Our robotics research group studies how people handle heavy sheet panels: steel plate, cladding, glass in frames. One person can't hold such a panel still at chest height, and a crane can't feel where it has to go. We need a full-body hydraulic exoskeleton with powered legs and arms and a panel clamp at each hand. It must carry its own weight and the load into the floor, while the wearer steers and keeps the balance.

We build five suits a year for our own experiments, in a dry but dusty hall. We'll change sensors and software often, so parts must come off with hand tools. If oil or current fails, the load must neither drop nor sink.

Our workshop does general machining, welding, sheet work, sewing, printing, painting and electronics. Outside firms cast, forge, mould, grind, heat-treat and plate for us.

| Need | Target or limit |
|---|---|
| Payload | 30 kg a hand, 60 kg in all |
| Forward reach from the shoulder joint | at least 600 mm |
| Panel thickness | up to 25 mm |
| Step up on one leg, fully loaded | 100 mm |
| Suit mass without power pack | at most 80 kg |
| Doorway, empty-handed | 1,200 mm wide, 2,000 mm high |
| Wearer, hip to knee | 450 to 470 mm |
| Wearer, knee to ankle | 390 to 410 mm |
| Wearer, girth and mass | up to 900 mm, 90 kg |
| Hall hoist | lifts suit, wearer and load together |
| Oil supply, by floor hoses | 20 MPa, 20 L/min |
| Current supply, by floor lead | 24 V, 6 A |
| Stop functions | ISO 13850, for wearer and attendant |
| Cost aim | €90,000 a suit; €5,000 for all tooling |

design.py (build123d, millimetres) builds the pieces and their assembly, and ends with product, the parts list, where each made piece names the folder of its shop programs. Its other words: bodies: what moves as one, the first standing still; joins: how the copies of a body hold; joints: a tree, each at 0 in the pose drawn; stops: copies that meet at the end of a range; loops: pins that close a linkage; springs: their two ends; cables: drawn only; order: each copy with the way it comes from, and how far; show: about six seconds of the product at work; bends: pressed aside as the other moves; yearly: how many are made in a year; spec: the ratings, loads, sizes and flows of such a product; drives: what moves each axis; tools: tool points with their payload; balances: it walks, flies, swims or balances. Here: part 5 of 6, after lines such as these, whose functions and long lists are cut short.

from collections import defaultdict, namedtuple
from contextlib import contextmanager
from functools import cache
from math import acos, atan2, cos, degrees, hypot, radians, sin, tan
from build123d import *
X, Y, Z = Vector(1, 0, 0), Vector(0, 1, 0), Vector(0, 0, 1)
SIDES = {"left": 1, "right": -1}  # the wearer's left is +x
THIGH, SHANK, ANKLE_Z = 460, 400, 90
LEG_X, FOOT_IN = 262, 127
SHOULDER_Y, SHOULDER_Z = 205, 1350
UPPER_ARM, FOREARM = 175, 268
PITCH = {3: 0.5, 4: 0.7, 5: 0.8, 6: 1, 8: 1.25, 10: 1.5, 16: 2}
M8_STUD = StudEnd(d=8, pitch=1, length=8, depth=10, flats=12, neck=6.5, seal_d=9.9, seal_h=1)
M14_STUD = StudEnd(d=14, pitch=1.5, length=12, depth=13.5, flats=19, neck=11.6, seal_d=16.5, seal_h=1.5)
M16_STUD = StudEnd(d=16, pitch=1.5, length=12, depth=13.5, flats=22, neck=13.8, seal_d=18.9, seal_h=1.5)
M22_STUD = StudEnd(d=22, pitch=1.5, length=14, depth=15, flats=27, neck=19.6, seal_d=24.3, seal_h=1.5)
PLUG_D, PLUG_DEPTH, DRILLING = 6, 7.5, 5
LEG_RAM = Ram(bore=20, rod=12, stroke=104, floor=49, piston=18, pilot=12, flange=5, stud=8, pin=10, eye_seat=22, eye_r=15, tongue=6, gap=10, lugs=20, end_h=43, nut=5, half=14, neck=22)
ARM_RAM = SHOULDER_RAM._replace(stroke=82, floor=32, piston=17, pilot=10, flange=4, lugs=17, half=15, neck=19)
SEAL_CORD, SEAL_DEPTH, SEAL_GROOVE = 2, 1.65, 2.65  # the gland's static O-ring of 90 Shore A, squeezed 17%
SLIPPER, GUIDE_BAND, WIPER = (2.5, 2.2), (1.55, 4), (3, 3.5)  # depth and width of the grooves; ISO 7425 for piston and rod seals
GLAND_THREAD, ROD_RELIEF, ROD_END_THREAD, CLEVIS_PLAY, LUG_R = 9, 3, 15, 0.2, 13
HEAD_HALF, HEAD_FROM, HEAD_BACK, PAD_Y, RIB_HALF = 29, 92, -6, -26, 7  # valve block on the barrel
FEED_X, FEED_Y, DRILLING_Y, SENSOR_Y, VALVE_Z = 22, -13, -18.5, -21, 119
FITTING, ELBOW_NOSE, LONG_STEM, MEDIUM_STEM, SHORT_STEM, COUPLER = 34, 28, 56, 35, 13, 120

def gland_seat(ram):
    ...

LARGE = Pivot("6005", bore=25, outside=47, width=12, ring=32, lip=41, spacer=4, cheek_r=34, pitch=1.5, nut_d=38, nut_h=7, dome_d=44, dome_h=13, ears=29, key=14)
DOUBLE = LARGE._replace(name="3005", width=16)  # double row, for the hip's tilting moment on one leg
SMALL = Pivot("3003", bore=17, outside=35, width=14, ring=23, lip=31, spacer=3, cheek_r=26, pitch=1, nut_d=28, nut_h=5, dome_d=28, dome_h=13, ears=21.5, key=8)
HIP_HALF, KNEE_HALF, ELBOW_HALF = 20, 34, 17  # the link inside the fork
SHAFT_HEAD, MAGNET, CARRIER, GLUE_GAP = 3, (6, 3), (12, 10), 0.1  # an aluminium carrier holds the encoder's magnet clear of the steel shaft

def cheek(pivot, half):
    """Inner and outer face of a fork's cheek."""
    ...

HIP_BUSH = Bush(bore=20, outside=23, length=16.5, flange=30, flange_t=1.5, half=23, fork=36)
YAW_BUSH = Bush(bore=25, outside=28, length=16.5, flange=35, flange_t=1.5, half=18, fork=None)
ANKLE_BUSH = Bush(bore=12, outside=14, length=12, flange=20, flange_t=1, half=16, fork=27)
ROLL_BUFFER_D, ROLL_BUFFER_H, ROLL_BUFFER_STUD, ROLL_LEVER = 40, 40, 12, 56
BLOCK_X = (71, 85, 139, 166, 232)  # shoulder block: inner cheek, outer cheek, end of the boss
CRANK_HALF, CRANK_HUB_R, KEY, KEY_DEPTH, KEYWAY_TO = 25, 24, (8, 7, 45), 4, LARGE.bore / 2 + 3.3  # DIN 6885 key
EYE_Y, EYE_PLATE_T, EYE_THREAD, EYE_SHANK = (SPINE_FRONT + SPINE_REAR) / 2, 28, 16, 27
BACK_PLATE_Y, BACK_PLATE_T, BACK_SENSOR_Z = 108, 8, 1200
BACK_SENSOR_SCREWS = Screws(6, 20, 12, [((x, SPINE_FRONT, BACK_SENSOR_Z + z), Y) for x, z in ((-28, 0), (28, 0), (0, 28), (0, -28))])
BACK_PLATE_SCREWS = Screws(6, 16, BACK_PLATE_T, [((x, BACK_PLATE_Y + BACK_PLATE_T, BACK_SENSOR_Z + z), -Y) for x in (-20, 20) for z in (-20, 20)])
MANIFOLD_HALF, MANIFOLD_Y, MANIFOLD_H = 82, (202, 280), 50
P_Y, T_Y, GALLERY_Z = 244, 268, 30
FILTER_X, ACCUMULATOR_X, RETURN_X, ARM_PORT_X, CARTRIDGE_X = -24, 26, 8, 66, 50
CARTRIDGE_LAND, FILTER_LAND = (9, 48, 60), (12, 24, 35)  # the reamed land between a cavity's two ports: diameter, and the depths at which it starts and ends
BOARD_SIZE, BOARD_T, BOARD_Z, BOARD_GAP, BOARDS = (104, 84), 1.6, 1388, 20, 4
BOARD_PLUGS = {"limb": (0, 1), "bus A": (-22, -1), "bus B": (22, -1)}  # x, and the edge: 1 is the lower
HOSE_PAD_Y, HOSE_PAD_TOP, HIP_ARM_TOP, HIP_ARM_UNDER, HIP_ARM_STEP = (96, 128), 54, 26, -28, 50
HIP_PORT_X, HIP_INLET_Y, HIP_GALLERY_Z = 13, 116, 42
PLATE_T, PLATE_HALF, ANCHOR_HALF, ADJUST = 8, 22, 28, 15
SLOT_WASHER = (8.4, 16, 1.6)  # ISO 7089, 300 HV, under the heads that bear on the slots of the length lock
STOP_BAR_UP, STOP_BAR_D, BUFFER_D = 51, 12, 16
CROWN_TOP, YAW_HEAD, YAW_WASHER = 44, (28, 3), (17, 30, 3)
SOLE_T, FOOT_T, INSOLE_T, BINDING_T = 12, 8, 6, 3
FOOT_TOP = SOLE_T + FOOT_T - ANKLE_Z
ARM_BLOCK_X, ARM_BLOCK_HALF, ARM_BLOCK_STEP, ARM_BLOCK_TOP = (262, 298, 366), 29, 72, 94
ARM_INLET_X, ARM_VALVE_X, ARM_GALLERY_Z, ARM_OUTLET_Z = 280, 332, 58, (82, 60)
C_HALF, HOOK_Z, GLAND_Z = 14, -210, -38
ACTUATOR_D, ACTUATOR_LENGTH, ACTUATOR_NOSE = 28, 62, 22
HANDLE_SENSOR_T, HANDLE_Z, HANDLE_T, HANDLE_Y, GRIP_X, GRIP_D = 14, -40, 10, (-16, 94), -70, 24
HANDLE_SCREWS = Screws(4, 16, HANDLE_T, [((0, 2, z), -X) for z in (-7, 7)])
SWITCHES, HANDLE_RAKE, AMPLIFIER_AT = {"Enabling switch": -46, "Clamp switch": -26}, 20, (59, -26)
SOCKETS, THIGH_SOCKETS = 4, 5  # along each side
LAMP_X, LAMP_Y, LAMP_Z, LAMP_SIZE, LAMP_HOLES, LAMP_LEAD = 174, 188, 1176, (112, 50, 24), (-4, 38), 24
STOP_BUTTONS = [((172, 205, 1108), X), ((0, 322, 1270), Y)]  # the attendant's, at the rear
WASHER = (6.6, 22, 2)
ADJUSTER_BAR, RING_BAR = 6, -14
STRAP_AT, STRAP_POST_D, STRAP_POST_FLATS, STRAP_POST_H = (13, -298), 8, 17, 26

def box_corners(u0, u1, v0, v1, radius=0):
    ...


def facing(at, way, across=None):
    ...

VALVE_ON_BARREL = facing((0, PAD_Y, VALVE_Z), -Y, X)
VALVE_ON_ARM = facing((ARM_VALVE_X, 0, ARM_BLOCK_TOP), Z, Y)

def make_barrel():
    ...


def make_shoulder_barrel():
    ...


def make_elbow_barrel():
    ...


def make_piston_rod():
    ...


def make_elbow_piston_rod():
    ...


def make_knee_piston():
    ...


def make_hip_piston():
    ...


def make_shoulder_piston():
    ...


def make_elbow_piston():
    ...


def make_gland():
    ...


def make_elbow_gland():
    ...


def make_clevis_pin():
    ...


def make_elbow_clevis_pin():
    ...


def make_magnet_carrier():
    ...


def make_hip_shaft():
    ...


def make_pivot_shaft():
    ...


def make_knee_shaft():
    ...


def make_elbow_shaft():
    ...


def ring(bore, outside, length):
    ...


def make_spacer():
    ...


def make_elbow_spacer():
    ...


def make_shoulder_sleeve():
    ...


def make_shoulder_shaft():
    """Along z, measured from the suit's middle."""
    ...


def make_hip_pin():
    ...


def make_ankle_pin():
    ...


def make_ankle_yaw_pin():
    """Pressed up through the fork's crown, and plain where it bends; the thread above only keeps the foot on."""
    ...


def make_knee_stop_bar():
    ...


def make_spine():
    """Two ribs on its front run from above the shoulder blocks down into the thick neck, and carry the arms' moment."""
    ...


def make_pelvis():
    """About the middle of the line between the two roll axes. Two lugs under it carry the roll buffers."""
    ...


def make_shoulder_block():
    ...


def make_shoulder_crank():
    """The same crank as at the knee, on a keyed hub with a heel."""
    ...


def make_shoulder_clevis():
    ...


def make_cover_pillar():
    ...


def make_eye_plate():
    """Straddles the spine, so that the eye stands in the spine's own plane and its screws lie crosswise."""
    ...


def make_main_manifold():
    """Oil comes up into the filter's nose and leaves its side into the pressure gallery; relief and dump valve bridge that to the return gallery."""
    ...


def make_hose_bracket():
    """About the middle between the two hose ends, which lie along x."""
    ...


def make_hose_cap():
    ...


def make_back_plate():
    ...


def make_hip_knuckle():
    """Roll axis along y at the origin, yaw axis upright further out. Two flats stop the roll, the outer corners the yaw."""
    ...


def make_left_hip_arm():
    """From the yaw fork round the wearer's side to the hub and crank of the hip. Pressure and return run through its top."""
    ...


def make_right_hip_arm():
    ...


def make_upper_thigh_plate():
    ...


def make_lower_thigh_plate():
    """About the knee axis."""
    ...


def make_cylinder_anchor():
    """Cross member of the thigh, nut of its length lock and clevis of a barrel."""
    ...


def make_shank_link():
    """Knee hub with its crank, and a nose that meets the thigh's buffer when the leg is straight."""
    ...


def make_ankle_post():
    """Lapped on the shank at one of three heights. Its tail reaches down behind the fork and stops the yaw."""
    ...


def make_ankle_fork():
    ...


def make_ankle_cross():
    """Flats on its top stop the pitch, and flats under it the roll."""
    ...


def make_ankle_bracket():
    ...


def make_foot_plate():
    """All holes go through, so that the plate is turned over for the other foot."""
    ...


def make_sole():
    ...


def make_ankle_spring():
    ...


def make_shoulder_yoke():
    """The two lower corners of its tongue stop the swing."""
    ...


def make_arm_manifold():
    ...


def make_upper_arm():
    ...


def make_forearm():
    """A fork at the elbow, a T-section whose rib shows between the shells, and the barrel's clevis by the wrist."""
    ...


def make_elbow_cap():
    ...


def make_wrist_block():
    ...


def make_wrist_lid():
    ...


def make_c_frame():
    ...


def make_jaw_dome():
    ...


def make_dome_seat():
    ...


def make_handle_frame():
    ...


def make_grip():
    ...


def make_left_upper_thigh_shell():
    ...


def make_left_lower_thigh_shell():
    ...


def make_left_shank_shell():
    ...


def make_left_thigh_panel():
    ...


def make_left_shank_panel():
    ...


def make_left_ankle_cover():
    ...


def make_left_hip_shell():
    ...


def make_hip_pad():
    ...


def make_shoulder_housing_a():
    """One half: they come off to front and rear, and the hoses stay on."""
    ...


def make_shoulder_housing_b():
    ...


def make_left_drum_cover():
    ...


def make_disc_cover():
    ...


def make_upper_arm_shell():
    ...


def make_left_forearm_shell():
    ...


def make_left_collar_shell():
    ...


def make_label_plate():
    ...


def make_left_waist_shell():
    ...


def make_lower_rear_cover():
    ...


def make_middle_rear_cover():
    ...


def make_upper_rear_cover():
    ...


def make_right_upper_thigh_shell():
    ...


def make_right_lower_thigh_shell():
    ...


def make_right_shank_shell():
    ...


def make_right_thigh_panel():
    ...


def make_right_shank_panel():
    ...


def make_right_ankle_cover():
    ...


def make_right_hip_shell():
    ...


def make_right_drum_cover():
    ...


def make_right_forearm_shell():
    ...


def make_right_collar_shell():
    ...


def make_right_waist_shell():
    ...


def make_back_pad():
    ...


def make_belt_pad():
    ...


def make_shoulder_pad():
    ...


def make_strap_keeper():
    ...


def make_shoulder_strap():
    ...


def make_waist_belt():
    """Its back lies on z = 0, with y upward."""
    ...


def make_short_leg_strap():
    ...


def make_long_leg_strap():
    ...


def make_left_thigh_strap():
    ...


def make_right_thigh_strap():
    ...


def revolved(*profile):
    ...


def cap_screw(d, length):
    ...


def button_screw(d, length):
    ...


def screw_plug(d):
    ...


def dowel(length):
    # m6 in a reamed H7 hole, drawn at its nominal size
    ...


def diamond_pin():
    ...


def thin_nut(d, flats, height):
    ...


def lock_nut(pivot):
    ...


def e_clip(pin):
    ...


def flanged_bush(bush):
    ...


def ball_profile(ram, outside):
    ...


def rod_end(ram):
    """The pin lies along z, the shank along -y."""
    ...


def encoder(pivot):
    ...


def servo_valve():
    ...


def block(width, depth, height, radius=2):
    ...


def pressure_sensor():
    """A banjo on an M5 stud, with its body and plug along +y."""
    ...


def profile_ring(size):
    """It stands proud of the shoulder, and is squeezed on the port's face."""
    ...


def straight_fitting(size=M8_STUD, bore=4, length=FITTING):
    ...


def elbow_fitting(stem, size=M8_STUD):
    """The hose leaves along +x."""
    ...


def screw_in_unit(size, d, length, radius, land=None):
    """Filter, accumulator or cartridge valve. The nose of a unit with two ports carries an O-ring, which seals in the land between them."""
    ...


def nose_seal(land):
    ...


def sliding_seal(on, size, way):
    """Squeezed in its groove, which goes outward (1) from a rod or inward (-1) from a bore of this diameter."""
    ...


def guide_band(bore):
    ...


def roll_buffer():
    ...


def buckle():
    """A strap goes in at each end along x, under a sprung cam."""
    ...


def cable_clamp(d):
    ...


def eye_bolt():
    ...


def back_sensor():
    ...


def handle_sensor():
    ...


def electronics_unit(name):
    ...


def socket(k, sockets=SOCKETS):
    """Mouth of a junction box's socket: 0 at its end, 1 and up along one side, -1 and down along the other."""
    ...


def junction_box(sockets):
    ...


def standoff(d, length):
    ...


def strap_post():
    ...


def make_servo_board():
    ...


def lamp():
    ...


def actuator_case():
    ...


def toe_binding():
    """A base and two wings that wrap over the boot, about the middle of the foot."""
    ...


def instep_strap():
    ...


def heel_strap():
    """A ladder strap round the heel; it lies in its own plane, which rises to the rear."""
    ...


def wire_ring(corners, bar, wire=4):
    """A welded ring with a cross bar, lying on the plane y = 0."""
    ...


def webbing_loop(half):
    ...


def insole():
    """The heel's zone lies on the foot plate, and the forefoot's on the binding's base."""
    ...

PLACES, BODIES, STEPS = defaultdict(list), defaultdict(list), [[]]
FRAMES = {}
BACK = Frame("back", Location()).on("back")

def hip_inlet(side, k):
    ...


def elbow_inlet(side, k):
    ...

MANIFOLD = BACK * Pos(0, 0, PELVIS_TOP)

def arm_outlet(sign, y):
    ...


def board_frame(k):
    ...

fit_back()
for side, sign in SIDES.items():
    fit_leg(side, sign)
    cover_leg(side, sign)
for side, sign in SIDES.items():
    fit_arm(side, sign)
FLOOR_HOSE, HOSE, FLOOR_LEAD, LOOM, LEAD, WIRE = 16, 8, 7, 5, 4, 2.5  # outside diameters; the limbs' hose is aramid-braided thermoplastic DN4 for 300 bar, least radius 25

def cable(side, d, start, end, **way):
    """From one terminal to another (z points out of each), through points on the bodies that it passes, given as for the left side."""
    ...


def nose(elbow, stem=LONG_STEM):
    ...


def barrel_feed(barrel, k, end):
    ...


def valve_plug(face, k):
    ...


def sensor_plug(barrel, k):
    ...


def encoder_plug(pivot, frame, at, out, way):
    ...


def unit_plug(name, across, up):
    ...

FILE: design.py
def board_plug(k, name):
    x, edge = BOARD_PLUGS[name]
    return board_frame(k) * facing((x, edge * (BOARD_SIZE[1] / 2 - 1), BOARD_T + 3), Y * edge)

def pipe_side(side, sign):
    hip, shoulder = FRAMES[f"{side} hip"], FRAMES[f"{side} shoulder"]
    hip_barrel, knee_barrel, shoulder_barrel = (FRAMES[f"{side} {joint} barrel"] for joint in ("hip pitch", "knee", "shoulder pitch"))
    leg_port = lambda y: MANIFOLD * facing((sign * (MANIFOLD_HALF + FITTING), y, GALLERY_Z), X * sign)
    hip_port = lambda k: hip * facing((sign * k * HIP_PORT_X, HOSE_PAD_Y[0] - FITTING, HIP_GALLERY_Z), -Y)
    knee_port = lambda k: nose(knee_barrel * facing((sign * k * FEED_X, FEED_Y, gland_seat(LEG_RAM)), Z, Y), MEDIUM_STEM)
    shoulder_inlet = lambda k: nose(shoulder_barrel * facing((sign * k * FEED_X, FEED_Y, HEAD_FROM), -Z, -Y), SHORT_STEM)
    arm_inlet = lambda k: shoulder * Pos(sign * ARM_INLET_X, k * FEED_X, ARM_BLOCK_STEP + LONG_STEM)
    elbow_port = lambda k: shoulder * facing((sign * (ARM_BLOCK_X[2] + LONG_STEM), 0, ARM_OUTLET_Z[k]), X * sign)
    # pressure and return to the hip arm, over the hip's axis to its valve block, and from there inside the thigh to the knee's
    cable(side, HOSE, leg_port(P_Y), nose(hip_inlet(side, -1)), back=[(156, 246, 1056), (198, 232, 1076)], hip=[(-32, 194, 123)])
    cable(side, HOSE, leg_port(T_Y), nose(hip_inlet(side, 1)), back=[(166, 267, 1058), (214, 248, 1078)], hip=[(-18, 198, 124)])
    cable(side, HOSE, hip_port(-1), barrel_feed(hip_barrel, -sign, 1), hip=[(-20, 12, 47), (-29, -39, 32), (-26, -68, -15)])
    cable(side, HOSE, hip_port(1), barrel_feed(hip_barrel, sign, 1), hip=[(20, 12, 47), (28, -39, 32), (26, -68, -15)])
    cable(side, HOSE, barrel_feed(hip_barrel, -sign, -1), knee_port(-1), thigh=[(-22, -56, -295), (-22, -60, -345), (-22, -28, -381)])
    cable(side, HOSE, barrel_feed(hip_barrel, sign, -1), knee_port(1), thigh=[(22, -56, -295), (22, -60, -345), (22, -28, -381)])
    # pressure and return through the shoulder's valve block, and in an arch to the elbow's valve
    cable(side, HOSE, nose(arm_outlet(sign, P_Y), SHORT_STEM), shoulder_inlet(1), back=[(138, 267, 1092), (139, 298, 1121), (109, 303, 1146), (83, 277, 1150)])
    cable(side, HOSE, nose(arm_outlet(sign, T_Y), MEDIUM_STEM), shoulder_inlet(-1), back=[(124, 255, 1107)])
    cable(side, HOSE, barrel_feed(shoulder_barrel, sign, 1), arm_inlet(-1),
          back=[(88, 187, 1300), (79, 244, 1311), (72, 257, 1319), (62, 266, 1334), (43, 267, 1380), (40, 251, 1414), (38, 239, 1439), (26, 229, 1467), (20, 222, 1490), (32, 208, 1558), (74, 198, 1614), (148, 190, 1642)], shoulder=[(220, -62, 264), (266, -64, 205)])
    cable(side, HOSE, barrel_feed(shoulder_barrel, -sign, 1), arm_inlet(1),
          back=[(123, 183, 1298), (62, 249, 1302), (29, 262, 1335), (31, 258, 1408), (22, 245, 1460), (18, 234, 1490), (32, 220, 1560), (74, 212, 1617), (148, 206, 1646)], shoulder=[(222, -39, 269), (268, -29, 212)])
    # from that valve in two loops to the elbow's cylinder
    cable(side, HOSE, elbow_port(0), nose(elbow_inlet(side, 0)),
          shoulder=[(462, -6, 75), (512, -14, 36)], upper_arm=[(211, -17, -73), (174, -10, -147)], forearm=[(106, 21, -42)])
    cable(side, HOSE, elbow_port(1), nose(elbow_inlet(side, 1)),
          shoulder=[(462, 0, 53), (503, 2, 19)], upper_arm=[(187, 7, -67), (143, 20, -133)], forearm=[(98, 35, -13)])


def wire_leg(side, sign):
    thigh, foot, hip_barrel, knee_barrel = (FRAMES[f"{side} {body}"] for body in ("thigh", "foot", "hip pitch barrel", "knee barrel"))
    box, out = lambda k: FRAMES[f"{side} thigh box"] * socket(sign * k, THIGH_SOCKETS), X * sign
    cable(side, LOOM, board_plug(2 + (sign > 0), "limb"), box(0),
          back=[(24, 229, 1308), (55, 235, 1256), (76, 236, 1198), (109, 229, 1144), (135, 217, 1092), (156, 214, 1062), (192, 238, 1022)], hip=[(-30, 262, 70), (-17, 253, 37), (-4, 242, -5), (9, 214, -54), (20, 159, -57), (30, 124, -20), (27, 106, 12), (25, 88, 25), (25, 72, 26), (25, 60, 26), (29, 42, 29)], thigh=[(47, 3, 33), (51, -38, -8), (50, -20, -67), (51, 17, -110), (49, 0, -165)])
    cable(side, WIRE, box(4), encoder_plug(DOUBLE, thigh, out * cheek(DOUBLE, HIP_HALF)[1], out, -Z),
          thigh=[(63, -21, -207), (63, -27, -185), (62, -18, -157), (48, -11, -118), (46, -7, -83), (44, -2, -51)])
    cable(side, WIRE, box(3), sensor_plug(hip_barrel, sign), thigh=[(53, -21, -196), (56, -25, -164), (52, -36, -109)])
    cable(side, WIRE, box(2), valve_plug(hip_barrel * VALVE_ON_BARREL, sign), thigh=[(48, -22, -231), (43, -53, -218), (30, -98, -200)])
    cable(side, WIRE, box(1), sensor_plug(hip_barrel, -sign),
          thigh=[(52, -14, -234), (47, -29, -196), (46, -35, -154), (21, -27, -122), (-10, -31, -99), (-30, -54, -103)])
    cable(side, WIRE, box(-5), sensor_plug(knee_barrel, -sign), thigh=[(38, 38, -229), (23, 21, -259), (10, 13, -272), (-9, 11, -292), (-17, 12, -308), (-26, 20, -351)])
    cable(side, WIRE, box(-4), valve_plug(knee_barrel * VALVE_ON_BARREL, sign), thigh=[(46, 55, -230), (30, 92, -266)])
    cable(side, WIRE, box(-3), sensor_plug(knee_barrel, sign), thigh=[(48, 48, -255), (52, 48, -300), (60, 38, -354)])
    cable(side, WIRE, box(-1), encoder_plug(LARGE, thigh, out * cheek(LARGE, KNEE_HALF)[1] - Z * THIGH, out, Z), thigh=[(47, 36, -274), (48, 32, -324), (49, 28, -376), (54, 13, -409)])
    cable(side, WIRE, box(-2), foot * facing((sign * (49 - FOOT_IN), 34, FOOT_TOP + INSOLE_T / 2), out),
          thigh=[(47, 42, -266), (46, 41, -324), (45, 38, -385), (48, 40, -430)], shank=[(54, 48, -10), (51, 29, -55), (42, 23, -92), (39, 20, -135), (39, 18, -179), (39, 18, -221), (37, 18, -264), (31, 23, -303), (25, 32, -342)], foot=[(20, 34, 21), (9, 38, -16), (-20, 40, -38), (-55, 37, -55)])


def wire_arm(side, sign):
    shoulder, arm, forearm, handle, barrel = (FRAMES[f"{side} {body}"] for body in ("shoulder", "upper arm", "forearm", "handle", "shoulder pitch barrel"))
    inner, outer = (lambda k: FRAMES[f"{side} block box"] * socket(sign * k)), (lambda k: FRAMES[f"{side} yoke box"] * socket(sign * k))
    out, wrist, hand = X * sign, forearm * Pos(0, 0, -FOREARM), lambda k: FRAMES[f"{side} wrist box"] * socket(sign * k)
    switch = lambda name: handle * facing((SWITCHES[name], HANDLE_Y[0] + 12, 0), Y)
    cable(side, LOOM, board_plug(int(sign > 0), "limb"), inner(-4),
          back=[(8, 197, 1322), (29, 220, 1327), (37, 229, 1334), (43, 237, 1337), (50, 244, 1336), (64, 251, 1328), (95, 253, 1322)])
    cable(side, WIRE, inner(4), encoder_plug(LARGE, BACK, (sign * BLOCK_X[0], SHOULDER_Y, SHOULDER_Z), -out, Z), back=[(97, 248, 1383), (72, 222, 1393)])
    cable(side, WIRE, inner(-3), sensor_plug(barrel, sign), back=[(106, 250, 1296), (84, 206, 1268)])
    cable(side, WIRE, inner(-2), valve_plug(barrel * VALVE_ON_BARREL, -sign), back=[(128, 251, 1311), (128, 238, 1271), (130, 228, 1231), (137, 228, 1178)])
    cable(side, WIRE, inner(-1), sensor_plug(barrel, -sign), back=[(142, 240, 1272)])
    cable(side, LEAD, inner(1), outer(-4),
          back=[(154, 253, 1378), (186, 246, 1373)], shoulder=[(217, 37, 15), (218, 40, -20), (235, 26, -47), (264, 29, -30), (273, 30, 1)])
    cable(side, WIRE, outer(-1), valve_plug(shoulder * Rot(0, 0, 90 - 90 * sign) * VALVE_ON_ARM, sign),
          shoulder=[(287, 39, 13), (294, 45, 60), (300, 40, 80), (303, 32, 108), (323, 25, 124)])
    cable(side, WIRE, outer(-2), encoder_plug(LARGE, arm, -Y * cheek(LARGE, HIP_HALF)[1], -Y, -Z),
          shoulder=[(290, 9, 4)], upper_arm=[(-32, -15, 34), (-42, -34, 2), (-20, -40, -36)])
    elbow = lambda way: encoder_plug(SMALL, forearm, -out * cheek(SMALL, ELBOW_HALF)[1], -out, way)
    cable(side, WIRE, outer(0), elbow(Z),
          shoulder=[(259, 45, -1)], upper_arm=[(-48, 42, 29), (-63, 38, -6), (-62, 29, -41), (-53, 22, -78), (-54, 40, -102), (-52, 46, -128), (-40, 20, -141)])
    cable(side, LEAD, outer(-3), hand(3),
          shoulder=[(287, 19, 0)], upper_arm=[(-36, 28, 12), (-53, 17, -15), (-68, 19, -46), (-62, 24, -82), (-52, 21, -116)], forearm=[(-55, 4, 30), (-57, 12, -3), (-50, 16, -38), (-41, 25, -70), (-33, 29, -103), (-26, 28, -138), (-24, 26, -172), (-23, 27, -215), (-24, 32, -256), (-7, 31, -288)])
    cable(side, LEAD, hand(2), wrist * facing(out * ACTUATOR_D / 2 + Z * GLAND_Z, out),
          forearm=[(17, 31, -296), (40, 31, -276), (70, 20, -268), (110, 9, -266), (133, 5, -283), (129, 0, -301), (107, 0, -306), (90, 0, -306)])
    cable(side, WIRE, wrist * Pos(sign * AMPLIFIER_AT[0], -C_HALF - 2, AMPLIFIER_AT[1] + 13), handle * facing((7, 0, sign * 17), Z * sign),
          forearm=[(34, -32, -265), (-4, -36, -267), (-36, -15, -267)])
    cable(side, WIRE, wrist * Pos(sign * AMPLIFIER_AT[0], -C_HALF - 2, AMPLIFIER_AT[1] - 13) * Rot(180, 0, 0), hand(-1),
          forearm=[(54, -22, -333), (39, -17, -349), (32, 4, -360), (26, 22, -357)])
    cable(side, WIRE, switch("Enabling switch"), hand(-4), forearm=[(-86, 16, -328), (-52, 24, -350), (-20, 28, -360)])
    cable(side, WIRE, switch("Clamp switch"), hand(0), forearm=[(-70, 12, -322), (-58, 20, -335), (-36, 28, -335)])
    cable(side, WIRE, unit_plug("Gait computer", sign * 46, -22), BACK * facing((sign * LAMP_X, LAMP_Y + LAMP_LEAD, LAMP_Z), -out),
          back=[(70, 216, 1260), (108, 222, 1238), (137, 218, 1203), (154, 212, 1179)])


def wire_back(side="left"):
    coupler = lambda x, y: MANIFOLD * facing((x, y, -COUPLER), -Z)
    floor = lambda x, y, d: BACK * facing((x, y, d / 2), (-0.6, -0.8, 0))
    button = lambda k: BACK * facing(Vector(STOP_BUTTONS[k][0]) - STOP_BUTTONS[k][1] * 20, -STOP_BUTTONS[k][1])
    # oil and 24 V come over the floor from the power pack, which stands apart
    cable(side, FLOOR_HOSE, coupler(FILTER_X, P_Y), floor(92, 515, FLOOR_HOSE),
          back=[(-32, 250, 815), (-112, 262, 744), (-225, 275, 680), (-440, 300, 528), (-545, 315, 410), (-590, 325, 255), (-560, 330, 105), (-470, 335, 24), (-370, 333, 10), (-300, 337, 8), (-198, 364, 8), (-52, 425, 8)])
    cable(side, FLOOR_HOSE, coupler(RETURN_X, T_Y), floor(20, 580, FLOOR_HOSE),
          back=[(14, 268, 815), (5, 270, 742), (-28, 278, 674), (-114, 310, 580), (-228, 350, 445), (-340, 380, 260), (-365, 390, 100), (-300, 392, 22), (-230, 398, 9), (-160, 418, 8), (-70, 480, 8)])
    cable(side, FLOOR_LEAD, BACK * facing((61, 170, 1090), X), floor(4, 586, FLOOR_LEAD),
          back=[(86, 167, 1073), (76, 160, 1027), (57, 174, 1007), (51, 197, 1002), (52, 230, 1001), (48, 247, 988), (44, 258, 950), (24, 280, 820), (9, 284, 738), (-26, 292, 668), (-113, 324, 574), (-228, 364, 439), (-341, 394, 255), (-366, 404, 96), (-303, 408, 18), (-234, 413, 5), (-168, 433, 4), (-84, 492, 4)])
    cable(side, LEAD, BACK * Pos(50, 175, 1147), unit_plug("Gait computer", 25, -22), back=[(45, 182, 1183), (41, 205, 1225)])
    cable(side, LEAD, BACK * Pos(10, 175, 1147), BACK * Pos(-22, 175, 1147), back=[(2, 175, 1161), (-14, 175, 1161)])
    relay = lambda y, z: BACK * facing((-58.5, y, z), -X)
    cable(side, WIRE, BACK * facing((-22, 178, 1077), -Z), button(0), back=[(84, 212, 1090), (116, 215, 1098)])
    cable(side, WIRE, relay(182, 1135), button(1), back=[(-70, 203, 1156), (-30, 229, 1183), (-14, 252, 1217), (-2, 278, 1251)])
    # the enabling switches' safety contacts leave each arm's loom at the shoulder block
    cable("left", WIRE, FRAMES["left block box"] * socket(0), unit_plug("Safety relay", 8, 25),
          back=[(84, 264, 1344), (78, 278, 1318), (72, 280, 1270), (68, 262, 1215), (64, 232, 1178), (44, 205, 1160), (5, 206, 1150), (-20, 205, 1140)])
    cable("right", WIRE, FRAMES["right block box"] * socket(0), unit_plug("Safety relay", -8, 25),
          back=[(84, 264, 1344), (78, 278, 1318), (72, 280, 1270), (68, 262, 1215), (60, 232, 1162), (48, 208, 1139)])
    cable(side, WIRE, BACK * facing((-32, 166, 1077), -Z), MANIFOLD * facing((CARTRIDGE_X - 15, MANIFOLD_Y[0] - 28, GALLERY_Z), -X),
          back=[(-14, 166, 1059), (13, 170, 1049)])
    cable(side, LEAD, BACK * Pos(-48, 175, 1147), unit_plug("Gait computer", -25, -22),
          back=[(-48, 173, 1168), (-46, 171, 1192), (-46, 176, 1213), (-45, 186, 1228), (-32, 205, 1255)])
    cable(side, WIRE, BACK * Pos(0, 127, BACK_SENSOR_Z + 37.5), BACK * facing((-56, 166, 1275), -X),
          back=[(-16, 122, 1252), (-48, 120, 1246), (-83, 120, 1240), (-94, 134, 1243), (-91, 152, 1253), (-76, 162, 1268)])
    cable(side, LEAD, unit_plug("Gait computer", -30, 22), board_plug(3, "bus A"), back=[(-10, 244, 1342), (-2, 249, 1385), (10, 250, 1435), (-9, 237, 1448)])
    cable(side, 3.5, board_plug(0, "bus A"), unit_plug("Gait computer", -42, 22),
          back=[(-32, 166, 1442), (-55, 172, 1433), (-58, 180, 1408), (-52, 186, 1390), (-44, 192, 1369), (-40, 198, 1350), (-40, 203, 1324)])
    for k in range(BOARDS - 1):  # the bus loops from board to board, and back to its terminator in the computer
        plug = "bus A" if k % 2 else "bus B"
        x, y, z = board_plug(k, plug).at()
        cable(side, 3.5, board_plug(k, plug), board_plug(k + 1, plug), back=[(x, y + (BOARD_GAP + BOARD_T) / 2, z + 11)])


wire_back()
for side, sign in SIDES.items():
    pipe_side(side, sign)
    wire_leg(side, sign)
    wire_arm(side, sign)


def copies(piece, shape):
    return [place * shape for place in PLACES[piece]]


if __name__ == "__main__":
    assembly = Compound(children=[
        *copies("Foot plate", make_foot_plate()),  # Foot plate
        *copies("Elbow cap", make_elbow_cap()),  # Elbow cap
        *copies("Spine", make_spine()),  # Spine
        *copies("Shoulder block", make_shoulder_block()),  # Shoulder block
        *copies("Shoulder clevis", make_shoulder_clevis()),  # Shoulder clevis
        *copies("Upper thigh plate", make_upper_thigh_plate()),  # Upper thigh plate
        *copies("Lower thigh plate", make_lower_thigh_plate()),  # Lower thigh plate
        *copies("Cylinder anchor", make_cylinder_anchor()),  # Cylinder anchor
        *copies("Shank link", make_shank_link()),  # Shank link
        *copies("Upper arm", make_upper_arm()),  # Upper arm
        *copies("Forearm", make_forearm()),  # Forearm
        *copies("Left hip arm", make_left_hip_arm()),  # Left hip arm
        *copies("Right hip arm", make_right_hip_arm()),  # Right hip arm
        *copies("Pelvis", make_pelvis()),  # Pelvis
        *copies("Hip knuckle", make_hip_knuckle()),  # Hip knuckle
        *copies("Barrel", make_barrel()),  # Barrel
        *copies("Shoulder barrel", make_shoulder_barrel()),  # Shoulder barrel
        *copies("Elbow barrel", make_elbow_barrel()),  # Elbow barrel
        *copies("Main manifold", make_main_manifold()),  # Main manifold
        *copies("Arm manifold", make_arm_manifold()),  # Arm manifold
        *copies("Ankle post", make_ankle_post()),  # Ankle post
        *copies("Ankle fork", make_ankle_fork()),  # Ankle fork
        *copies("Ankle cross", make_ankle_cross()),  # Ankle cross
        *copies("Ankle bracket", make_ankle_bracket()),  # Ankle bracket
        *copies("Shoulder yoke", make_shoulder_yoke()),  # Shoulder yoke
        *copies("Wrist block", make_wrist_block()),  # Wrist block
        *copies("C frame", make_c_frame()),  # C frame
        *copies("Handle frame", make_handle_frame()),  # Handle frame
        *copies("Dome seat", make_dome_seat()),  # Dome seat
        *copies("Hose bracket", make_hose_bracket()),  # Hose bracket
        *copies("Hose cap", make_hose_cap()),  # Hose cap
        *copies("Eye plate", make_eye_plate()),  # Eye plate
        *copies("Grip", make_grip()),  # Grip
        *copies("Cover pillar", make_cover_pillar()),  # Cover pillar
        *copies("Magnet carrier", make_magnet_carrier()),  # Magnet carrier
        *copies("Back plate", make_back_plate()),  # Back plate
        *copies("Wrist lid", make_wrist_lid()),  # Wrist lid
        *copies("Pivot shaft", make_pivot_shaft()),  # Pivot shaft
        *copies("Hip shaft", make_hip_shaft()),  # Hip shaft
        *copies("Knee shaft", make_knee_shaft()),  # Knee shaft
        *copies("Elbow shaft", make_elbow_shaft()),  # Elbow shaft
        *copies("Shoulder shaft", make_shoulder_shaft()),  # Shoulder shaft
        *copies("Shoulder crank", make_shoulder_crank()),  # Shoulder crank
        *copies("Hip pin", make_hip_pin()),  # Hip pin
        *copies("Ankle pin", make_ankle_pin()),  # Ankle pin
        *copies("Ankle yaw pin", make_ankle_yaw_pin()),  # Ankle yaw pin
        *copies("Clevis pin", make_clevis_pin()),  # Clevis pin
        *copies("Elbow clevis pin", make_elbow_clevis_pin()),  # Elbow clevis pin
        *copies("Knee stop bar", make_knee_stop_bar()),  # Knee stop bar
        *copies("Spacer", make_spacer()),  # Spacer
        *copies("Elbow spacer", make_elbow_spacer()),  # Elbow spacer
        *copies("Shoulder sleeve", make_shoulder_sleeve()),  # Shoulder sleeve
        *copies("Piston rod", make_piston_rod()),  # Piston rod
        *copies("Elbow piston rod", make_elbow_piston_rod()),  # Elbow piston rod
        *copies("Hip piston", make_hip_piston()),  # Hip piston
        *copies("Knee piston", make_knee_piston()),  # Knee piston
        *copies("Shoulder piston", make_shoulder_piston()),  # Shoulder piston
        *copies("Elbow piston", make_elbow_piston()),  # Elbow piston
        *copies("Gland", make_gland()),  # Gland
        *copies("Elbow gland", make_elbow_gland()),  # Elbow gland
        *copies("Jaw dome", make_jaw_dome()),  # Jaw dome
        *copies("Ankle spring", make_ankle_spring()),  # Ankle spring
        *copies("Left upper thigh shell", make_left_upper_thigh_shell()),  # Left upper thigh shell
        *copies("Right upper thigh shell", make_right_upper_thigh_shell()),  # Right upper thigh shell
        *copies("Left lower thigh shell", make_left_lower_thigh_shell()),  # Left lower thigh shell
        *copies("Right lower thigh shell", make_right_lower_thigh_shell()),  # Right lower thigh shell
        *copies("Left shank shell", make_left_shank_shell()),  # Left shank shell
        *copies("Right shank shell", make_right_shank_shell()),  # Right shank shell
        *copies("Left ankle cover", make_left_ankle_cover()),  # Left ankle cover
        *copies("Right ankle cover", make_right_ankle_cover()),  # Right ankle cover
        *copies("Left hip shell", make_left_hip_shell()),  # Left hip shell
        *copies("Right hip shell", make_right_hip_shell()),  # Right hip shell
        *copies("Left drum cover", make_left_drum_cover()),  # Left drum cover
        *copies("Right drum cover", make_right_drum_cover()),  # Right drum cover
        *copies("Left forearm shell", make_left_forearm_shell()),  # Left forearm shell
        *copies("Right forearm shell", make_right_forearm_shell()),  # Right forearm shell
        *copies("Left collar shell", make_left_collar_shell()),  # Left collar shell
        *copies("Right collar shell", make_right_collar_shell()),  # Right collar shell
        *copies("Left waist shell", make_left_waist_shell()),  # Left waist shell
        *copies("Right waist shell", make_right_waist_shell()),  # Right waist shell
        *copies("Shoulder housing A", make_shoulder_housing_a()),  # Shoulder housing A
        *copies("Shoulder housing B", make_shoulder_housing_b()),  # Shoulder housing B
        *copies("Disc cover", make_disc_cover()),  # Disc cover
        *copies("Upper arm shell", make_upper_arm_shell()),  # Upper arm shell
        *copies("Lower rear cover", make_lower_rear_cover()),  # Lower rear cover
        *copies("Middle rear cover", make_middle_rear_cover()),  # Middle rear cover
        *copies("Upper rear cover", make_upper_rear_cover()),  # Upper rear cover
        *copies("Left thigh panel", make_left_thigh_panel()),  # Left thigh panel
        *copies("Right thigh panel", make_right_thigh_panel()),  # Right thigh panel
        *copies("Left shank panel", make_left_shank_panel()),  # Left shank panel
        *copies("Right shank panel", make_right_shank_panel()),  # Right shank panel
        *copies("Label plate", make_label_plate()),  # Label plate
        *copies("Sole", make_sole()),  # Sole
        *copies("Hip pad", make_hip_pad()),  # Hip pad
        *copies("Back pad", make_back_pad()),  # Back pad
        *copies("Shoulder pad", make_shoulder_pad()),  # Shoulder pad
        *copies("Belt pad", make_belt_pad()),  # Belt pad
        *copies("Waist belt", make_waist_belt()),  # Waist belt
        *copies("Shoulder strap", make_shoulder_strap()),  # Shoulder strap
        *copies("Strap keeper", make_strap_keeper()),  # Strap keeper
        *copies("Short leg strap", make_short_leg_strap()),  # Short leg strap
        *copies("Long leg strap", make_long_leg_strap()),  # Long leg strap
        *copies("Left thigh strap", make_left_thigh_strap()),  # Left thigh strap
        *copies("Right thigh strap", make_right_thigh_strap()),  # Right thigh strap
        *copies("Servo board", make_servo_board()),  # Servo board
        *copies("Screw M3x8, nylon patch", cap_screw(3, 8)),  # Screw M3x8, nylon patch
        *copies("Screw M3x20, nylon patch", cap_screw(3, 20)),  # Screw M3x20, nylon patch
        *copies("Screw M4x10, nylon patch", cap_screw(4, 10)),  # Screw M4x10, nylon patch
        *copies("Screw M4x12, nylon patch", cap_screw(4, 12)),  # Screw M4x12, nylon patch
        *copies("Screw M4x16, nylon patch", cap_screw(4, 16)),  # Screw M4x16, nylon patch
        *copies("Screw M6x16, nylon patch", cap_screw(6, 16)),  # Screw M6x16, nylon patch
        *copies("Screw M6x20, nylon patch", cap_screw(6, 20)),  # Screw M6x20, nylon patch
        *copies("Screw M6x25, nylon patch", cap_screw(6, 25)),  # Screw M6x25, nylon patch
        *copies("Screw M6x30, nylon patch", cap_screw(6, 30)),  # Screw M6x30, nylon patch
        *copies("Screw M8x20, nylon patch", cap_screw(8, 20)),  # Screw M8x20, nylon patch
        *copies("Screw M8x25, nylon patch", cap_screw(8, 25)),  # Screw M8x25, nylon patch
        *copies("Screw M8x30, nylon patch", cap_screw(8, 30)),  # Screw M8x30, nylon patch
        *copies("Screw M8x35, nylon patch", cap_screw(8, 35)),  # Screw M8x35, nylon patch
        *copies("Button screw M4x10, nylon patch", button_screw(4, 10)),  # Button screw M4x10, nylon patch
        *copies("Button screw M6x12, nylon patch", button_screw(6, 12)),  # Button screw M6x12, nylon patch
        *copies("Dowel 6x16", dowel(16)),  # Dowel 6x16
        *copies("Dowel 6x24", dowel(24)),  # Dowel 6x24
        *copies("Diamond pin", diamond_pin()),  # Diamond pin
        *copies("Key", block(KEY[0], KEY[2], KEY[1], KEY[0] / 2)),  # Key
        *copies("Plug M6", screw_plug(PLUG_D)),  # Plug M6
        *copies("Plug M8", screw_plug(M8_STUD.d)),  # Plug M8
        *copies("Jam nut M10", thin_nut(10, 16, LEG_RAM.nut)),  # Jam nut M10
        *copies("Lock nut M25", lock_nut(LARGE)),  # Lock nut M25
        *copies("Lock nut M17", lock_nut(SMALL)),  # Lock nut M17
        *copies("E clip 8", e_clip(10)),  # E clip 8
        *copies("E clip 9", e_clip(12)),  # E clip 9
        *copies("Bearing 6005 inner ring", ring(LARGE.bore, LARGE.ring, LARGE.width)),  # Bearing 6005 inner ring
        *copies("Bearing 6005 outer ring", ring(LARGE.ring + 0.4, LARGE.outside, LARGE.width)),  # Bearing 6005 outer ring
        *copies("Bearing 3005 inner ring", ring(DOUBLE.bore, DOUBLE.ring, DOUBLE.width)),  # Bearing 3005 inner ring
        *copies("Bearing 3005 outer ring", ring(DOUBLE.ring + 0.4, DOUBLE.outside, DOUBLE.width)),  # Bearing 3005 outer ring
        *copies("Bearing 3003 inner ring", ring(SMALL.bore, SMALL.ring, SMALL.width)),  # Bearing 3003 inner ring
        *copies("Bearing 3003 outer ring", ring(SMALL.ring + 0.4, SMALL.outside, SMALL.width)),  # Bearing 3003 outer ring
        *copies("Flanged bush 20", flanged_bush(HIP_BUSH)),  # Flanged bush 20
        *copies("Flanged bush 25", flanged_bush(YAW_BUSH)),  # Flanged bush 25
        *copies("Flanged bush 12", flanged_bush(ANKLE_BUSH)),  # Flanged bush 12
        *copies("Spherical bearing 10", revolved(*ball_profile(LEG_RAM, LEG_RAM.eye_seat))),  # Spherical bearing 10
        *copies("Rod end 10", rod_end(LEG_RAM)),  # Rod end 10
        *copies("Leg piston seal", sliding_seal(LEG_RAM.bore, SLIPPER, -1)),  # Leg piston seal
        *copies("Arm piston seal", sliding_seal(ARM_RAM.bore, SLIPPER, -1)),  # Arm piston seal
        *copies("Gland seal", Solid.make_torus(11, SEAL_CORD / 2)),  # Gland seal
        *copies("Rod seal", sliding_seal(LEG_RAM.rod, SLIPPER, 1)),  # Rod seal
        *copies("Rod wiper", sliding_seal(LEG_RAM.rod, WIPER, 1)),  # Rod wiper
        *copies("Leg guide band", guide_band(LEG_RAM.bore)),  # Leg guide band
        *copies("Arm guide band", guide_band(ARM_RAM.bore)),  # Arm guide band
        *copies("Encoder magnet", revolved(*box_corners(0, MAGNET[0], 0, MAGNET[1]))),  # Encoder magnet
        *copies("Encoder", encoder(LARGE)),  # Encoder
        *copies("Elbow encoder", encoder(SMALL)),  # Elbow encoder
        *copies("Servo valve", servo_valve()),  # Servo valve
        *copies("Valve plug", block(20, 26, 6, 3)),  # Valve plug
        *copies("Pressure sensor", pressure_sensor()),  # Pressure sensor
        *copies("Hose fitting", straight_fitting()),  # Hose fitting
        *copies("Long hose fitting", straight_fitting(length=LONG_STEM)),  # Long hose fitting
        *copies("Elbow fitting", elbow_fitting(SHORT_STEM)),  # Elbow fitting
        *copies("Medium elbow fitting", elbow_fitting(MEDIUM_STEM)),  # Medium elbow fitting
        *copies("Long elbow fitting", elbow_fitting(LONG_STEM)),  # Long elbow fitting
        *copies("Supply coupler", straight_fitting(M14_STUD, 8, COUPLER)),  # Supply coupler
        *copies("Return coupler", straight_fitting(M16_STUD, 10, COUPLER)),  # Return coupler
        *copies("Filter", screw_in_unit(M22_STUD, 38, 105, 5, FILTER_LAND)),  # Filter
        *copies("Accumulator", screw_in_unit(M14_STUD, 56, 180, 18)),  # Accumulator
        *copies("Relief valve", screw_in_unit(M14_STUD, 20, 36, 2, CARTRIDGE_LAND)),  # Relief valve
        *copies("Dump valve", screw_in_unit(M14_STUD, 30, 44, 2, CARTRIDGE_LAND)),  # Dump valve
        *copies("Hose fitting seal", profile_ring(M8_STUD)),  # Hose fitting seal
        *copies("Long hose fitting seal", profile_ring(M8_STUD)),  # Long hose fitting seal
        *copies("Elbow fitting seal", profile_ring(M8_STUD)),  # Elbow fitting seal
        *copies("Medium elbow fitting seal", profile_ring(M8_STUD)),  # Medium elbow fitting seal
        *copies("Long elbow fitting seal", profile_ring(M8_STUD)),  # Long elbow fitting seal
        *copies("Supply coupler seal", profile_ring(M14_STUD)),  # Supply coupler seal
        *copies("Return coupler seal", profile_ring(M16_STUD)),  # Return coupler seal
        *copies("Filter seal", profile_ring(M22_STUD)),  # Filter seal
        *copies("Accumulator seal", profile_ring(M14_STUD)),  # Accumulator seal
        *copies("Relief valve seal", profile_ring(M14_STUD)),  # Relief valve seal
        *copies("Dump valve seal", profile_ring(M14_STUD)),  # Dump valve seal
        *copies("Filter nose seal", nose_seal(FILTER_LAND)),  # Filter nose seal
        *copies("Relief valve nose seal", nose_seal(CARTRIDGE_LAND)),  # Relief valve nose seal
        *copies("Dump valve nose seal", nose_seal(CARTRIDGE_LAND)),  # Dump valve nose seal
        *copies("Friction washer", ring(36, 52, 2.3)),  # Friction washer
        *copies("Knee buffer", ring(STOP_BAR_D + 0.1, BUFFER_D, 2 * HIP_HALF + 4)),  # Knee buffer
        *copies("Roll buffer", roll_buffer()),  # Roll buffer
        *copies("Roll buffer stud", revolved((0, -ROLL_BUFFER_STUD), (8, -ROLL_BUFFER_STUD), (8, 0), (ROLL_BUFFER_D, 0), (ROLL_BUFFER_D, 2), (0, 2))),  # Roll buffer stud
        *copies("Spring post", revolved((0, -8), (5, -8), (5, 0), (9, 0), (9, 0.5), (5, 0.5), (5, 14.5), (11, 14.5, 1), (11, 19, 3), (0, 19))),  # Spring post
        *copies("Cable clamp", cable_clamp(FLOOR_LEAD)),  # Cable clamp
        *copies("Loom clamp", cable_clamp(LOOM)),  # Loom clamp
        *copies("Lifting eye", eye_bolt()),  # Lifting eye
        *copies("Back force sensor", back_sensor()),  # Back force sensor
        *copies("Handle force sensor", handle_sensor()),  # Handle force sensor
        *copies("Sole pressure sensor", insole()),  # Sole pressure sensor
        *copies("Gait computer", electronics_unit("Gait computer")),  # Gait computer
        *copies("Safety relay", electronics_unit("Safety relay")),  # Safety relay
        *copies("Backup supply", electronics_unit("Backup supply")),  # Backup supply
        *copies("Standoff M3x10", standoff(3, 10)),  # Standoff M3x10
        *copies("Standoff M3x20", standoff(3, 20)),  # Standoff M3x20
        *copies("Insert M4", revolved((4, -8), (5, -8), (5, 0), (4, 0))),  # Insert M4
        *copies("Lamp", lamp()),  # Lamp
        *copies("Emergency stop button", revolved((0, -20), (16, -20), (16, 0), (22, 0), (22, 4), (14, 4), (14, 8), (28, 8), (28, 16, 5), (0, 16))),  # Emergency stop button
        *copies("Button nut", thin_nut(16, 19, 4)),  # Button nut
        *copies("Enabling switch", revolved((0, -12), (8, -12), (8, 0), (14, 0), (14, 4), (10, 4), (10, 7, 2), (0, 7))),  # Enabling switch
        *copies("Clamp switch", revolved((0, -12), (8, -12), (8, 0), (12, 0), (12, 2), (3, 2), (4, 10, 1), (0, 10))),  # Clamp switch
        *copies("Cable gland", revolved((5, -8), (12, -8), (12, 0), (16, 0), (16, 3.5), (12, 3.5), (12, 5.5), (16, 5.5), (16, 17), (12, 22), (5, 22))),  # Cable gland
        *copies("Clamp actuator", actuator_case()),  # Clamp actuator
        *copies("Clamp actuator rod", revolved((0, -13), (8, -13), (8, 0), (10, 0), (10, 79.5), (0, 79.5))),  # Clamp actuator rod
        *copies("Toe binding", toe_binding()),  # Toe binding
        *copies("Instep strap", instep_strap()),  # Instep strap
        *copies("Heel strap", heel_strap()),  # Heel strap
        *copies("Junction box", junction_box(SOCKETS)),  # Junction box
        *copies("Thigh junction box", junction_box(THIGH_SOCKETS)),  # Thigh junction box
        *copies("Sensor amplifier", block(20, 26, 4)),  # Sensor amplifier
        *copies("Strap adjuster loop", webbing_loop(25.9)),  # Strap adjuster loop
        *copies("D ring loop", webbing_loop(24.9)),  # D ring loop
        *copies("Hip D ring loop", webbing_loop(17.9)),  # Hip D ring loop
        *copies("Washer M6", ring(*WASHER)),  # Washer M6
        *copies("Washer M8", ring(*SLOT_WASHER)),  # Washer M8
        *copies("Washer M16", ring(*YAW_WASHER)),  # Washer M16
        *copies("Strap post", strap_post()),  # Strap post
        *copies("Buckle", buckle()),  # Buckle
        *copies("Hip D ring", wire_ring([(-22, -32, 21), (22, -32, 21), (22, 6, 3), (-22, 6, 3)], 0)),  # Hip D ring
        *copies("Strap adjuster", wire_ring(box_corners(-28, 28, -20, 20, 6), ADJUSTER_BAR)),  # Strap adjuster
        *copies("D ring", wire_ring([(-27, -50, 26), (27, -50, 26), (27, 0, 5), (-27, 0, 5)], RING_BAR)),  # D ring
    ])

# ================================================================ product
ALLOY_7075, ALLOY_6061, STEEL = "aluminium 7075-T6", "aluminium 6061-T6", "alloy steel 42CrMo4"  # the steel is bought quenched and tempered
NAVY, RED, OLIVE, TAN, BLACK, CLOTH, FITTINGS = "#111f45 paint", "#7c302b paint", "#6b6142 anodised", "#77684a anodised", "#141416 anodised", "black rubber", "zinc steel"
CLAMP_ACTUATOR = "electric linear actuator 24 V 20 W 1500 N, stroke 28, self-locking, with encoder"
BINDING = "snowshoe binding with two ratchet straps"
HIP_BEARING, ELBOW_BEARING = "double-row ball bearing 3005-2RS 25x47x16, C0 11 kN", "double-row ball bearing 3003-2RS 17x35x14, C0 6.2 kN"
ROLL_BUFFER = "urethane spring buffer 40x40, 90 Shore A, 700 N/mm, on an M8 stud"
# What screws into an oil port: its stud end, what is bought, grams and finish
SCREWED_IN = {
    "Hose fitting": (M8_STUD, "crimped swivel hose fitting DN4", 18, FITTINGS),
    "Long hose fitting": (M8_STUD, "long crimped swivel hose fitting DN4", 28, FITTINGS),
    "Elbow fitting": (M8_STUD, "crimped swivel elbow DN4", 25, FITTINGS),
    "Medium elbow fitting": (M8_STUD, "medium crimped swivel elbow DN4", 32, FITTINGS),
    "Long elbow fitting": (M8_STUD, "long crimped swivel elbow DN4", 42, FITTINGS),
    "Supply coupler": (M14_STUD, "screwed hose end DN8 with check valve", 150, FITTINGS),
    "Return coupler": (M16_STUD, "screwed hose end DN10, open bore", 170, FITTINGS),
    "Filter": (M22_STUD, "screw-in pressure filter 3 micron 210 bar", 280, "aluminium"),
    "Accumulator": (M14_STUD, "accumulator 0.32 L 210 bar, composite shell", 620, BLACK),
    "Relief valve": (M14_STUD, "cartridge relief valve, 20 L/min at 210 bar", 90, "steel"),
    "Dump valve": (M14_STUD, "cartridge solenoid valve, normally open, 24 V 12 W", 170, BLACK),
}


def made(material, finish, *names):
    return {name: {"folder": name.lower().replace(" ", "_"), "material": material, "finish": finish} for name in names}


def bought(name, grams=None, finish="steel", **more):
    return {"bought": name, **({"grams": grams, "finish": finish} if grams else {}), **more}


def male(d, pitch, start, end, way=Z):
    return {"male": True, "d": d, "pitch": pitch, "from": list(way * start), "to": list(way * end)}


def female(*sizes):
    return {**male(*sizes), "male": False}


def tapped_holes(screws, depth):
    return [{"male": False, "d": screws.d, "pitch": PITCH[screws.d], "from": list(at), "to": list(Vector(at) - way * depth)} for at, way in screws.spots]


PIECES = {
    **made(ALLOY_7075, "#3b3526 anodised", "Foot plate", "Elbow cap"),
    **made(ALLOY_7075, OLIVE, "Spine", "Shoulder block", "Shoulder clevis", "Upper thigh plate", "Lower thigh plate", "Cylinder anchor", "Shank link", "Upper arm", "Forearm",
           "Left hip arm", "Right hip arm"),
    **made(ALLOY_7075, BLACK, "Pelvis", "Hip knuckle", "Barrel", "Shoulder barrel", "Elbow barrel", "Main manifold", "Arm manifold", "Ankle post", "Ankle fork", "Ankle cross",
           "Ankle bracket", "Shoulder yoke", "Wrist block", "C frame", "Handle frame", "Dome seat", "Hose bracket", "Hose cap"),

    **made(ALLOY_7075, "aluminium", "Eye plate", "Grip", "Cover pillar", "Magnet carrier"),
    **made(ALLOY_6061, TAN, "Back plate"),
    **made(ALLOY_6061, "#6f868c anodised", "Wrist lid"),
    **made(STEEL, "steel", "Pivot shaft", "Hip shaft", "Knee shaft", "Elbow shaft", "Shoulder shaft", "Shoulder crank", "Hip pin", "Ankle pin", "Ankle yaw pin", "Clevis pin",
           "Elbow clevis pin", "Knee stop bar", "Spacer", "Elbow spacer", "Shoulder sleeve"),
    **made("hardened shaft steel", "chrome", "Piston rod", "Elbow piston rod"),
    **made("phosphor bronze", "bronze", "Hip piston", "Knee piston", "Shoulder piston", "Elbow piston", "Gland", "Elbow gland"),
    **made("brass C360", "brass", "Jaw dome"),
    **made("stainless spring steel 301", "steel", "Ankle spring"),
    **made("PETG", NAVY, "Left upper thigh shell", "Right upper thigh shell", "Left lower thigh shell", "Right lower thigh shell", "Left shank shell", "Right shank shell",
           "Left ankle cover", "Right ankle cover", "Left hip shell", "Right hip shell", "Left drum cover", "Right drum cover", "Left forearm shell", "Right forearm shell",
           "Left collar shell", "Right collar shell", "Left waist shell", "Right waist shell", "Shoulder housing A", "Shoulder housing B", "Disc cover", "Upper arm shell",
           "Lower rear cover", "Middle rear cover", "Upper rear cover"),
    **made("PETG", RED, "Left thigh panel", "Right thigh panel", "Left shank panel", "Right shank panel"),
    **made("acrylic", "white plastic", "Label plate"),
    **made("rubber NBR", "black rubber", "Sole"),
    **made("foam", "#5c1c1a plastic", "Hip pad"),
    **made("foam", CLOTH, "Back pad", "Shoulder pad", "Belt pad"),
    **made("fabric", CLOTH, "Waist belt", "Shoulder strap", "Strap keeper", "Short leg strap", "Long leg strap", "Left thigh strap", "Right thigh strap"),
    **made("FR4", "green plastic", "Servo board"),
    "Screw M3x8, nylon patch": bought("ISO4762 M3x8"),
    "Screw M3x20, nylon patch": bought("ISO4762 M3x20"),
    "Screw M4x10, nylon patch": bought("ISO4762 M4x10"),
    "Screw M4x12, nylon patch": bought("ISO4762 M4x12"),
    "Screw M4x16, nylon patch": bought("ISO4762 M4x16"),
    "Screw M6x16, nylon patch": bought("ISO4762 M6x16"),
    "Screw M6x20, nylon patch": bought("ISO4762 M6x20"),
    "Screw M6x25, nylon patch": bought("ISO4762 M6x25"),
    "Screw M6x30, nylon patch": bought("ISO4762 M6x30"),
    "Screw M8x20, nylon patch": bought("ISO4762 M8x20"),
    "Screw M8x25, nylon patch": bought("ISO4762 M8x25"),
    "Screw M8x30, nylon patch": bought("ISO4762 M8x30"),
    "Screw M8x35, nylon patch": bought("ISO4762 M8x35"),
    "Button screw M4x10, nylon patch": bought("ISO7380 M4x10"),
    "Button screw M6x12, nylon patch": bought("ISO7380 M6x12"),
    "Dowel 6x16": bought("ISO2338 6x16"),
    "Dowel 6x24": bought("ISO2338 6x24"),
    "Diamond pin": bought("diamond locating pin 6x16", 3),
    "Key": bought("parallel key DIN 6885 A 8x7x45", 19),
    "Plug M6": bought("screw plug M6x6, coated with thread sealant", 1, threads=[male(PLUG_D, 1, 0, -PLUG_D)]),
    "Plug M8": bought("screw plug DIN 906 M8x1, coated with thread sealant", 2, threads=[male(M8_STUD.d, M8_STUD.pitch, 0, -M8_STUD.d)]),
    "Jam nut M10": bought("ISO4035 M10"),
    "Lock nut M25": bought("self-locking bearing nut KM5 M25x1.5", 28, threads=[female(LARGE.bore, LARGE.pitch, 0, LARGE.nut_h)]),
    "Lock nut M17": bought("self-locking bearing nut KM3 M17x1", 12, threads=[female(SMALL.bore, SMALL.pitch, 0, SMALL.nut_h)]),
    "E clip 8": bought("DIN6799 8"),
    "E clip 9": bought("DIN6799 9"),
    "Bearing 6005 inner ring": bought("BEARING 6005"),
    "Bearing 6005 outer ring": bought("BEARING 6005"),
    "Bearing 3005 inner ring": bought(HIP_BEARING, 44),
    "Bearing 3005 outer ring": bought(HIP_BEARING, 66),
    "Bearing 3003 inner ring": bought(ELBOW_BEARING, 22),
    "Bearing 3003 outer ring": bought(ELBOW_BEARING, 36),
    "Flanged bush 20": bought("PTFE-lined flanged bush 20x23x16.5", 16, "bronze"),
    "Flanged bush 25": bought("PTFE-lined flanged bush 25x28x16.5", 20, "bronze"),
    "Flanged bush 12": bought("PTFE-lined flanged bush 12x14x12", 5, "bronze"),
    "Spherical bearing 10": bought("spherical plain bearing, bore 10, with wide inner ring", 26),
    "Rod end 10": bought("rod end M10 female, with wide inner ring", 70, "chrome", threads=[female(10, PITCH[10], -LEG_RAM.end_h, ROD_END_THREAD + 3 - LEG_RAM.end_h, Y)]),
    "Leg piston seal": bought("piston seal 20x15x2.2, PTFE slipper on an O-ring, 400 bar", 0.5, "black rubber", material="rubber NBR"),
    "Arm piston seal": bought("piston seal 22x17x2.2, PTFE slipper on an O-ring, 400 bar", 0.5, "black rubber", material="rubber NBR"),
    "Gland seal": bought("ORING 20x2", material="rubber NBR"),
    "Rod seal": bought("rod step seal 12x17x2.2, PTFE slipper in an O-ring, 400 bar", 0.4, "black rubber", material="rubber NBR"),
    "Rod wiper": bought("rod wiper seal 12x18x3.5, polyurethane", 0.5, "black rubber", material="TPU"),
    "Leg guide band": bought("slit guide band 20x16.9x4, filled PTFE", 0.8, "grey plastic", material="PTFE", flexible=True),
    "Arm guide band": bought("slit guide band 22x18.9x4, filled PTFE", 0.9, "grey plastic", material="PTFE", flexible=True),
    "Encoder magnet": bought("MAGNET 6x3"),
    "Encoder": bought("magnetic absolute encoder 5 V, on axis, 44 mm case", 35, "#7fa3a8 paint"),
    "Elbow encoder": bought("magnetic absolute encoder 5 V, on axis, 28 mm case", 20, "#3b3526 anodised"),
    "Servo valve": bought("miniature servo valve 210 bar 7 L/min 24 V 125 mA, on a plate with two pilot-operated holding valves", 150, BLACK),
    "Valve plug": bought("keyed 8-pole valve plug", 6, "light grey plastic"),
    "Pressure sensor": bought("miniature pressure sensor 250 bar 5 V, M5 banjo with bonded seals", 20, FITTINGS, threads=[male(5, PITCH[5], 0, -5)]),
    "Friction washer": bought("rubber washer 36x52x2.3, 50 Shore A", 3, "black rubber", material="rubber NBR"),
    "Knee buffer": bought("urethane tube 12x16, 90 Shore A", 5, "black rubber", material="TPU"),
    "Roll buffer": bought(ROLL_BUFFER, 55, "black rubber", material="TPU"),
    "Roll buffer stud": bought(ROLL_BUFFER, 24, FITTINGS, threads=[male(8, PITCH[8], 0, -ROLL_BUFFER_STUD)]),
    "Spring post": bought("spring anchor post M5", 6, "chrome", threads=[male(5, PITCH[5], 0, -8)]),
    "Cable clamp": bought("P-clip cable clamp for 7 mm cord", 2, "black plastic"),
    "Loom clamp": bought("P-clip cable clamp for 5 mm cord", 1, "black plastic"),
    "Lifting eye": bought("eye bolt DIN 580 M16", 280, "chrome", threads=[male(EYE_THREAD, PITCH[EYE_THREAD], 0, -EYE_SHANK)]),
    "Back force sensor": bought("six-axis force sensor 75 mm, 24 V, CAN", 250, "aluminium", threads=tapped_holes(BACK_SENSOR_SCREWS, 10) + tapped_holes(BACK_PLATE_SCREWS, 10)),
    "Handle force sensor": bought("three-axis strain gauge force sensor 34 mm, 5 V", 55, "chrome", threads=tapped_holes(HANDLE_SCREWS, 8)),
    "Sole pressure sensor": bought("sole pressure mat 150 kg 5 V, heel and forefoot zones", 80, "#5a523a plastic"),
    "Gait computer": bought("embedded computer 24 V 10 W with CAN and inertial sensor", 280, "aluminium"),
    "Safety relay": bought("two-channel safety relay 24 V 6 A", 140, "yellow plastic"),
    "Backup supply": bought("24 V 6 A buffer module with fuse and reverse-polarity protection", 240, "grey plastic"),
    "Standoff M3x10": bought("hexagon spacer M3x10 male-female", 2, "brass", threads=[male(3, PITCH[3], 0, -6), female(3, PITCH[3], 10, 1)]),
    "Standoff M3x20": bought("hexagon spacer M3x20 male-female", 4, "brass", threads=[male(3, PITCH[3], 0, -6), female(3, PITCH[3], 20, 11)]),
    "Insert M4": bought("INSERT M4x8"),
    "Lamp": bought("LED status lamp 24 V 2 W", 70, "white plastic"),
    "Emergency stop button": bought("16 mm mushroom stop switch, two break contacts, 24 V 3 A", 22, "#7a1512 plastic", threads=[male(16, 1, 0, -12)]),
    "Button nut": bought("panel nut M16x1", 3, "black plastic", threads=[female(16, 1, 0, 4)]),
    "Enabling switch": bought("three-position enabling switch M8, two safety contacts and a signal contact, 24 V 0.1 A", 6, "#4d8fb8 plastic", threads=[male(8, PITCH[8], 0, -10)]),
    "Clamp switch": bought("toggle switch M8, (on)-off-(on), 24 V 0.1 A", 5, "black plastic", threads=[male(8, PITCH[8], 0, -10)]),
    "Cable gland": bought("GLAND M12") | {"finish": "chrome"},
    "Clamp actuator": bought(CLAMP_ACTUATOR, 210, "#b4ad82 paint"),
    "Clamp actuator rod": bought(CLAMP_ACTUATOR, 45, "chrome", threads=[male(8, PITCH[8], 0, -13)]),
    "Toe binding": bought(BINDING, 110, "#2c2f33 plastic"),
    "Instep strap": bought(BINDING, 40, "black plastic"),
    "Heel strap": bought(BINDING, 25, "black plastic"),
    "Junction box": bought("moulded junction box with nine keyed sockets, 30 V 2 A", 14, "black plastic"),
    "Thigh junction box": bought("moulded junction box with eleven keyed sockets, 30 V 2 A", 17, "black plastic"),
    "Sensor amplifier": bought("strain gauge amplifier 24 V with CAN and two switch inputs, potted", 5, "#c9d6dc plastic"),
    "Strap adjuster loop": bought("three-bar slide 50 mm, on a webbing loop", 1, CLOTH, material="fabric"),
    "D ring loop": bought("D-ring 50 mm with bar, on a webbing loop", 1, CLOTH, material="fabric"),
    "Hip D ring loop": bought("black D-ring 50 mm, on a webbing loop", 1, CLOTH, material="fabric"),
    "Washer M6": bought("large washer 6.6x22x2", 5),
    "Washer M8": bought("ISO7089 M8"),
    "Washer M16": bought("ground washer 17x30x3", 11),
    "Strap post": bought("steel hexagon spacer 17x26, M8 male, M6 female", 50, "blackened steel", threads=[male(8, PITCH[8], 0, 0.5 - PLATE_T), female(6, PITCH[6], STRAP_POST_H, STRAP_POST_H - 12)]),
    "Buckle": bought("double cam buckle clip for 50 mm webbing, 5 kN", 48, BLACK),
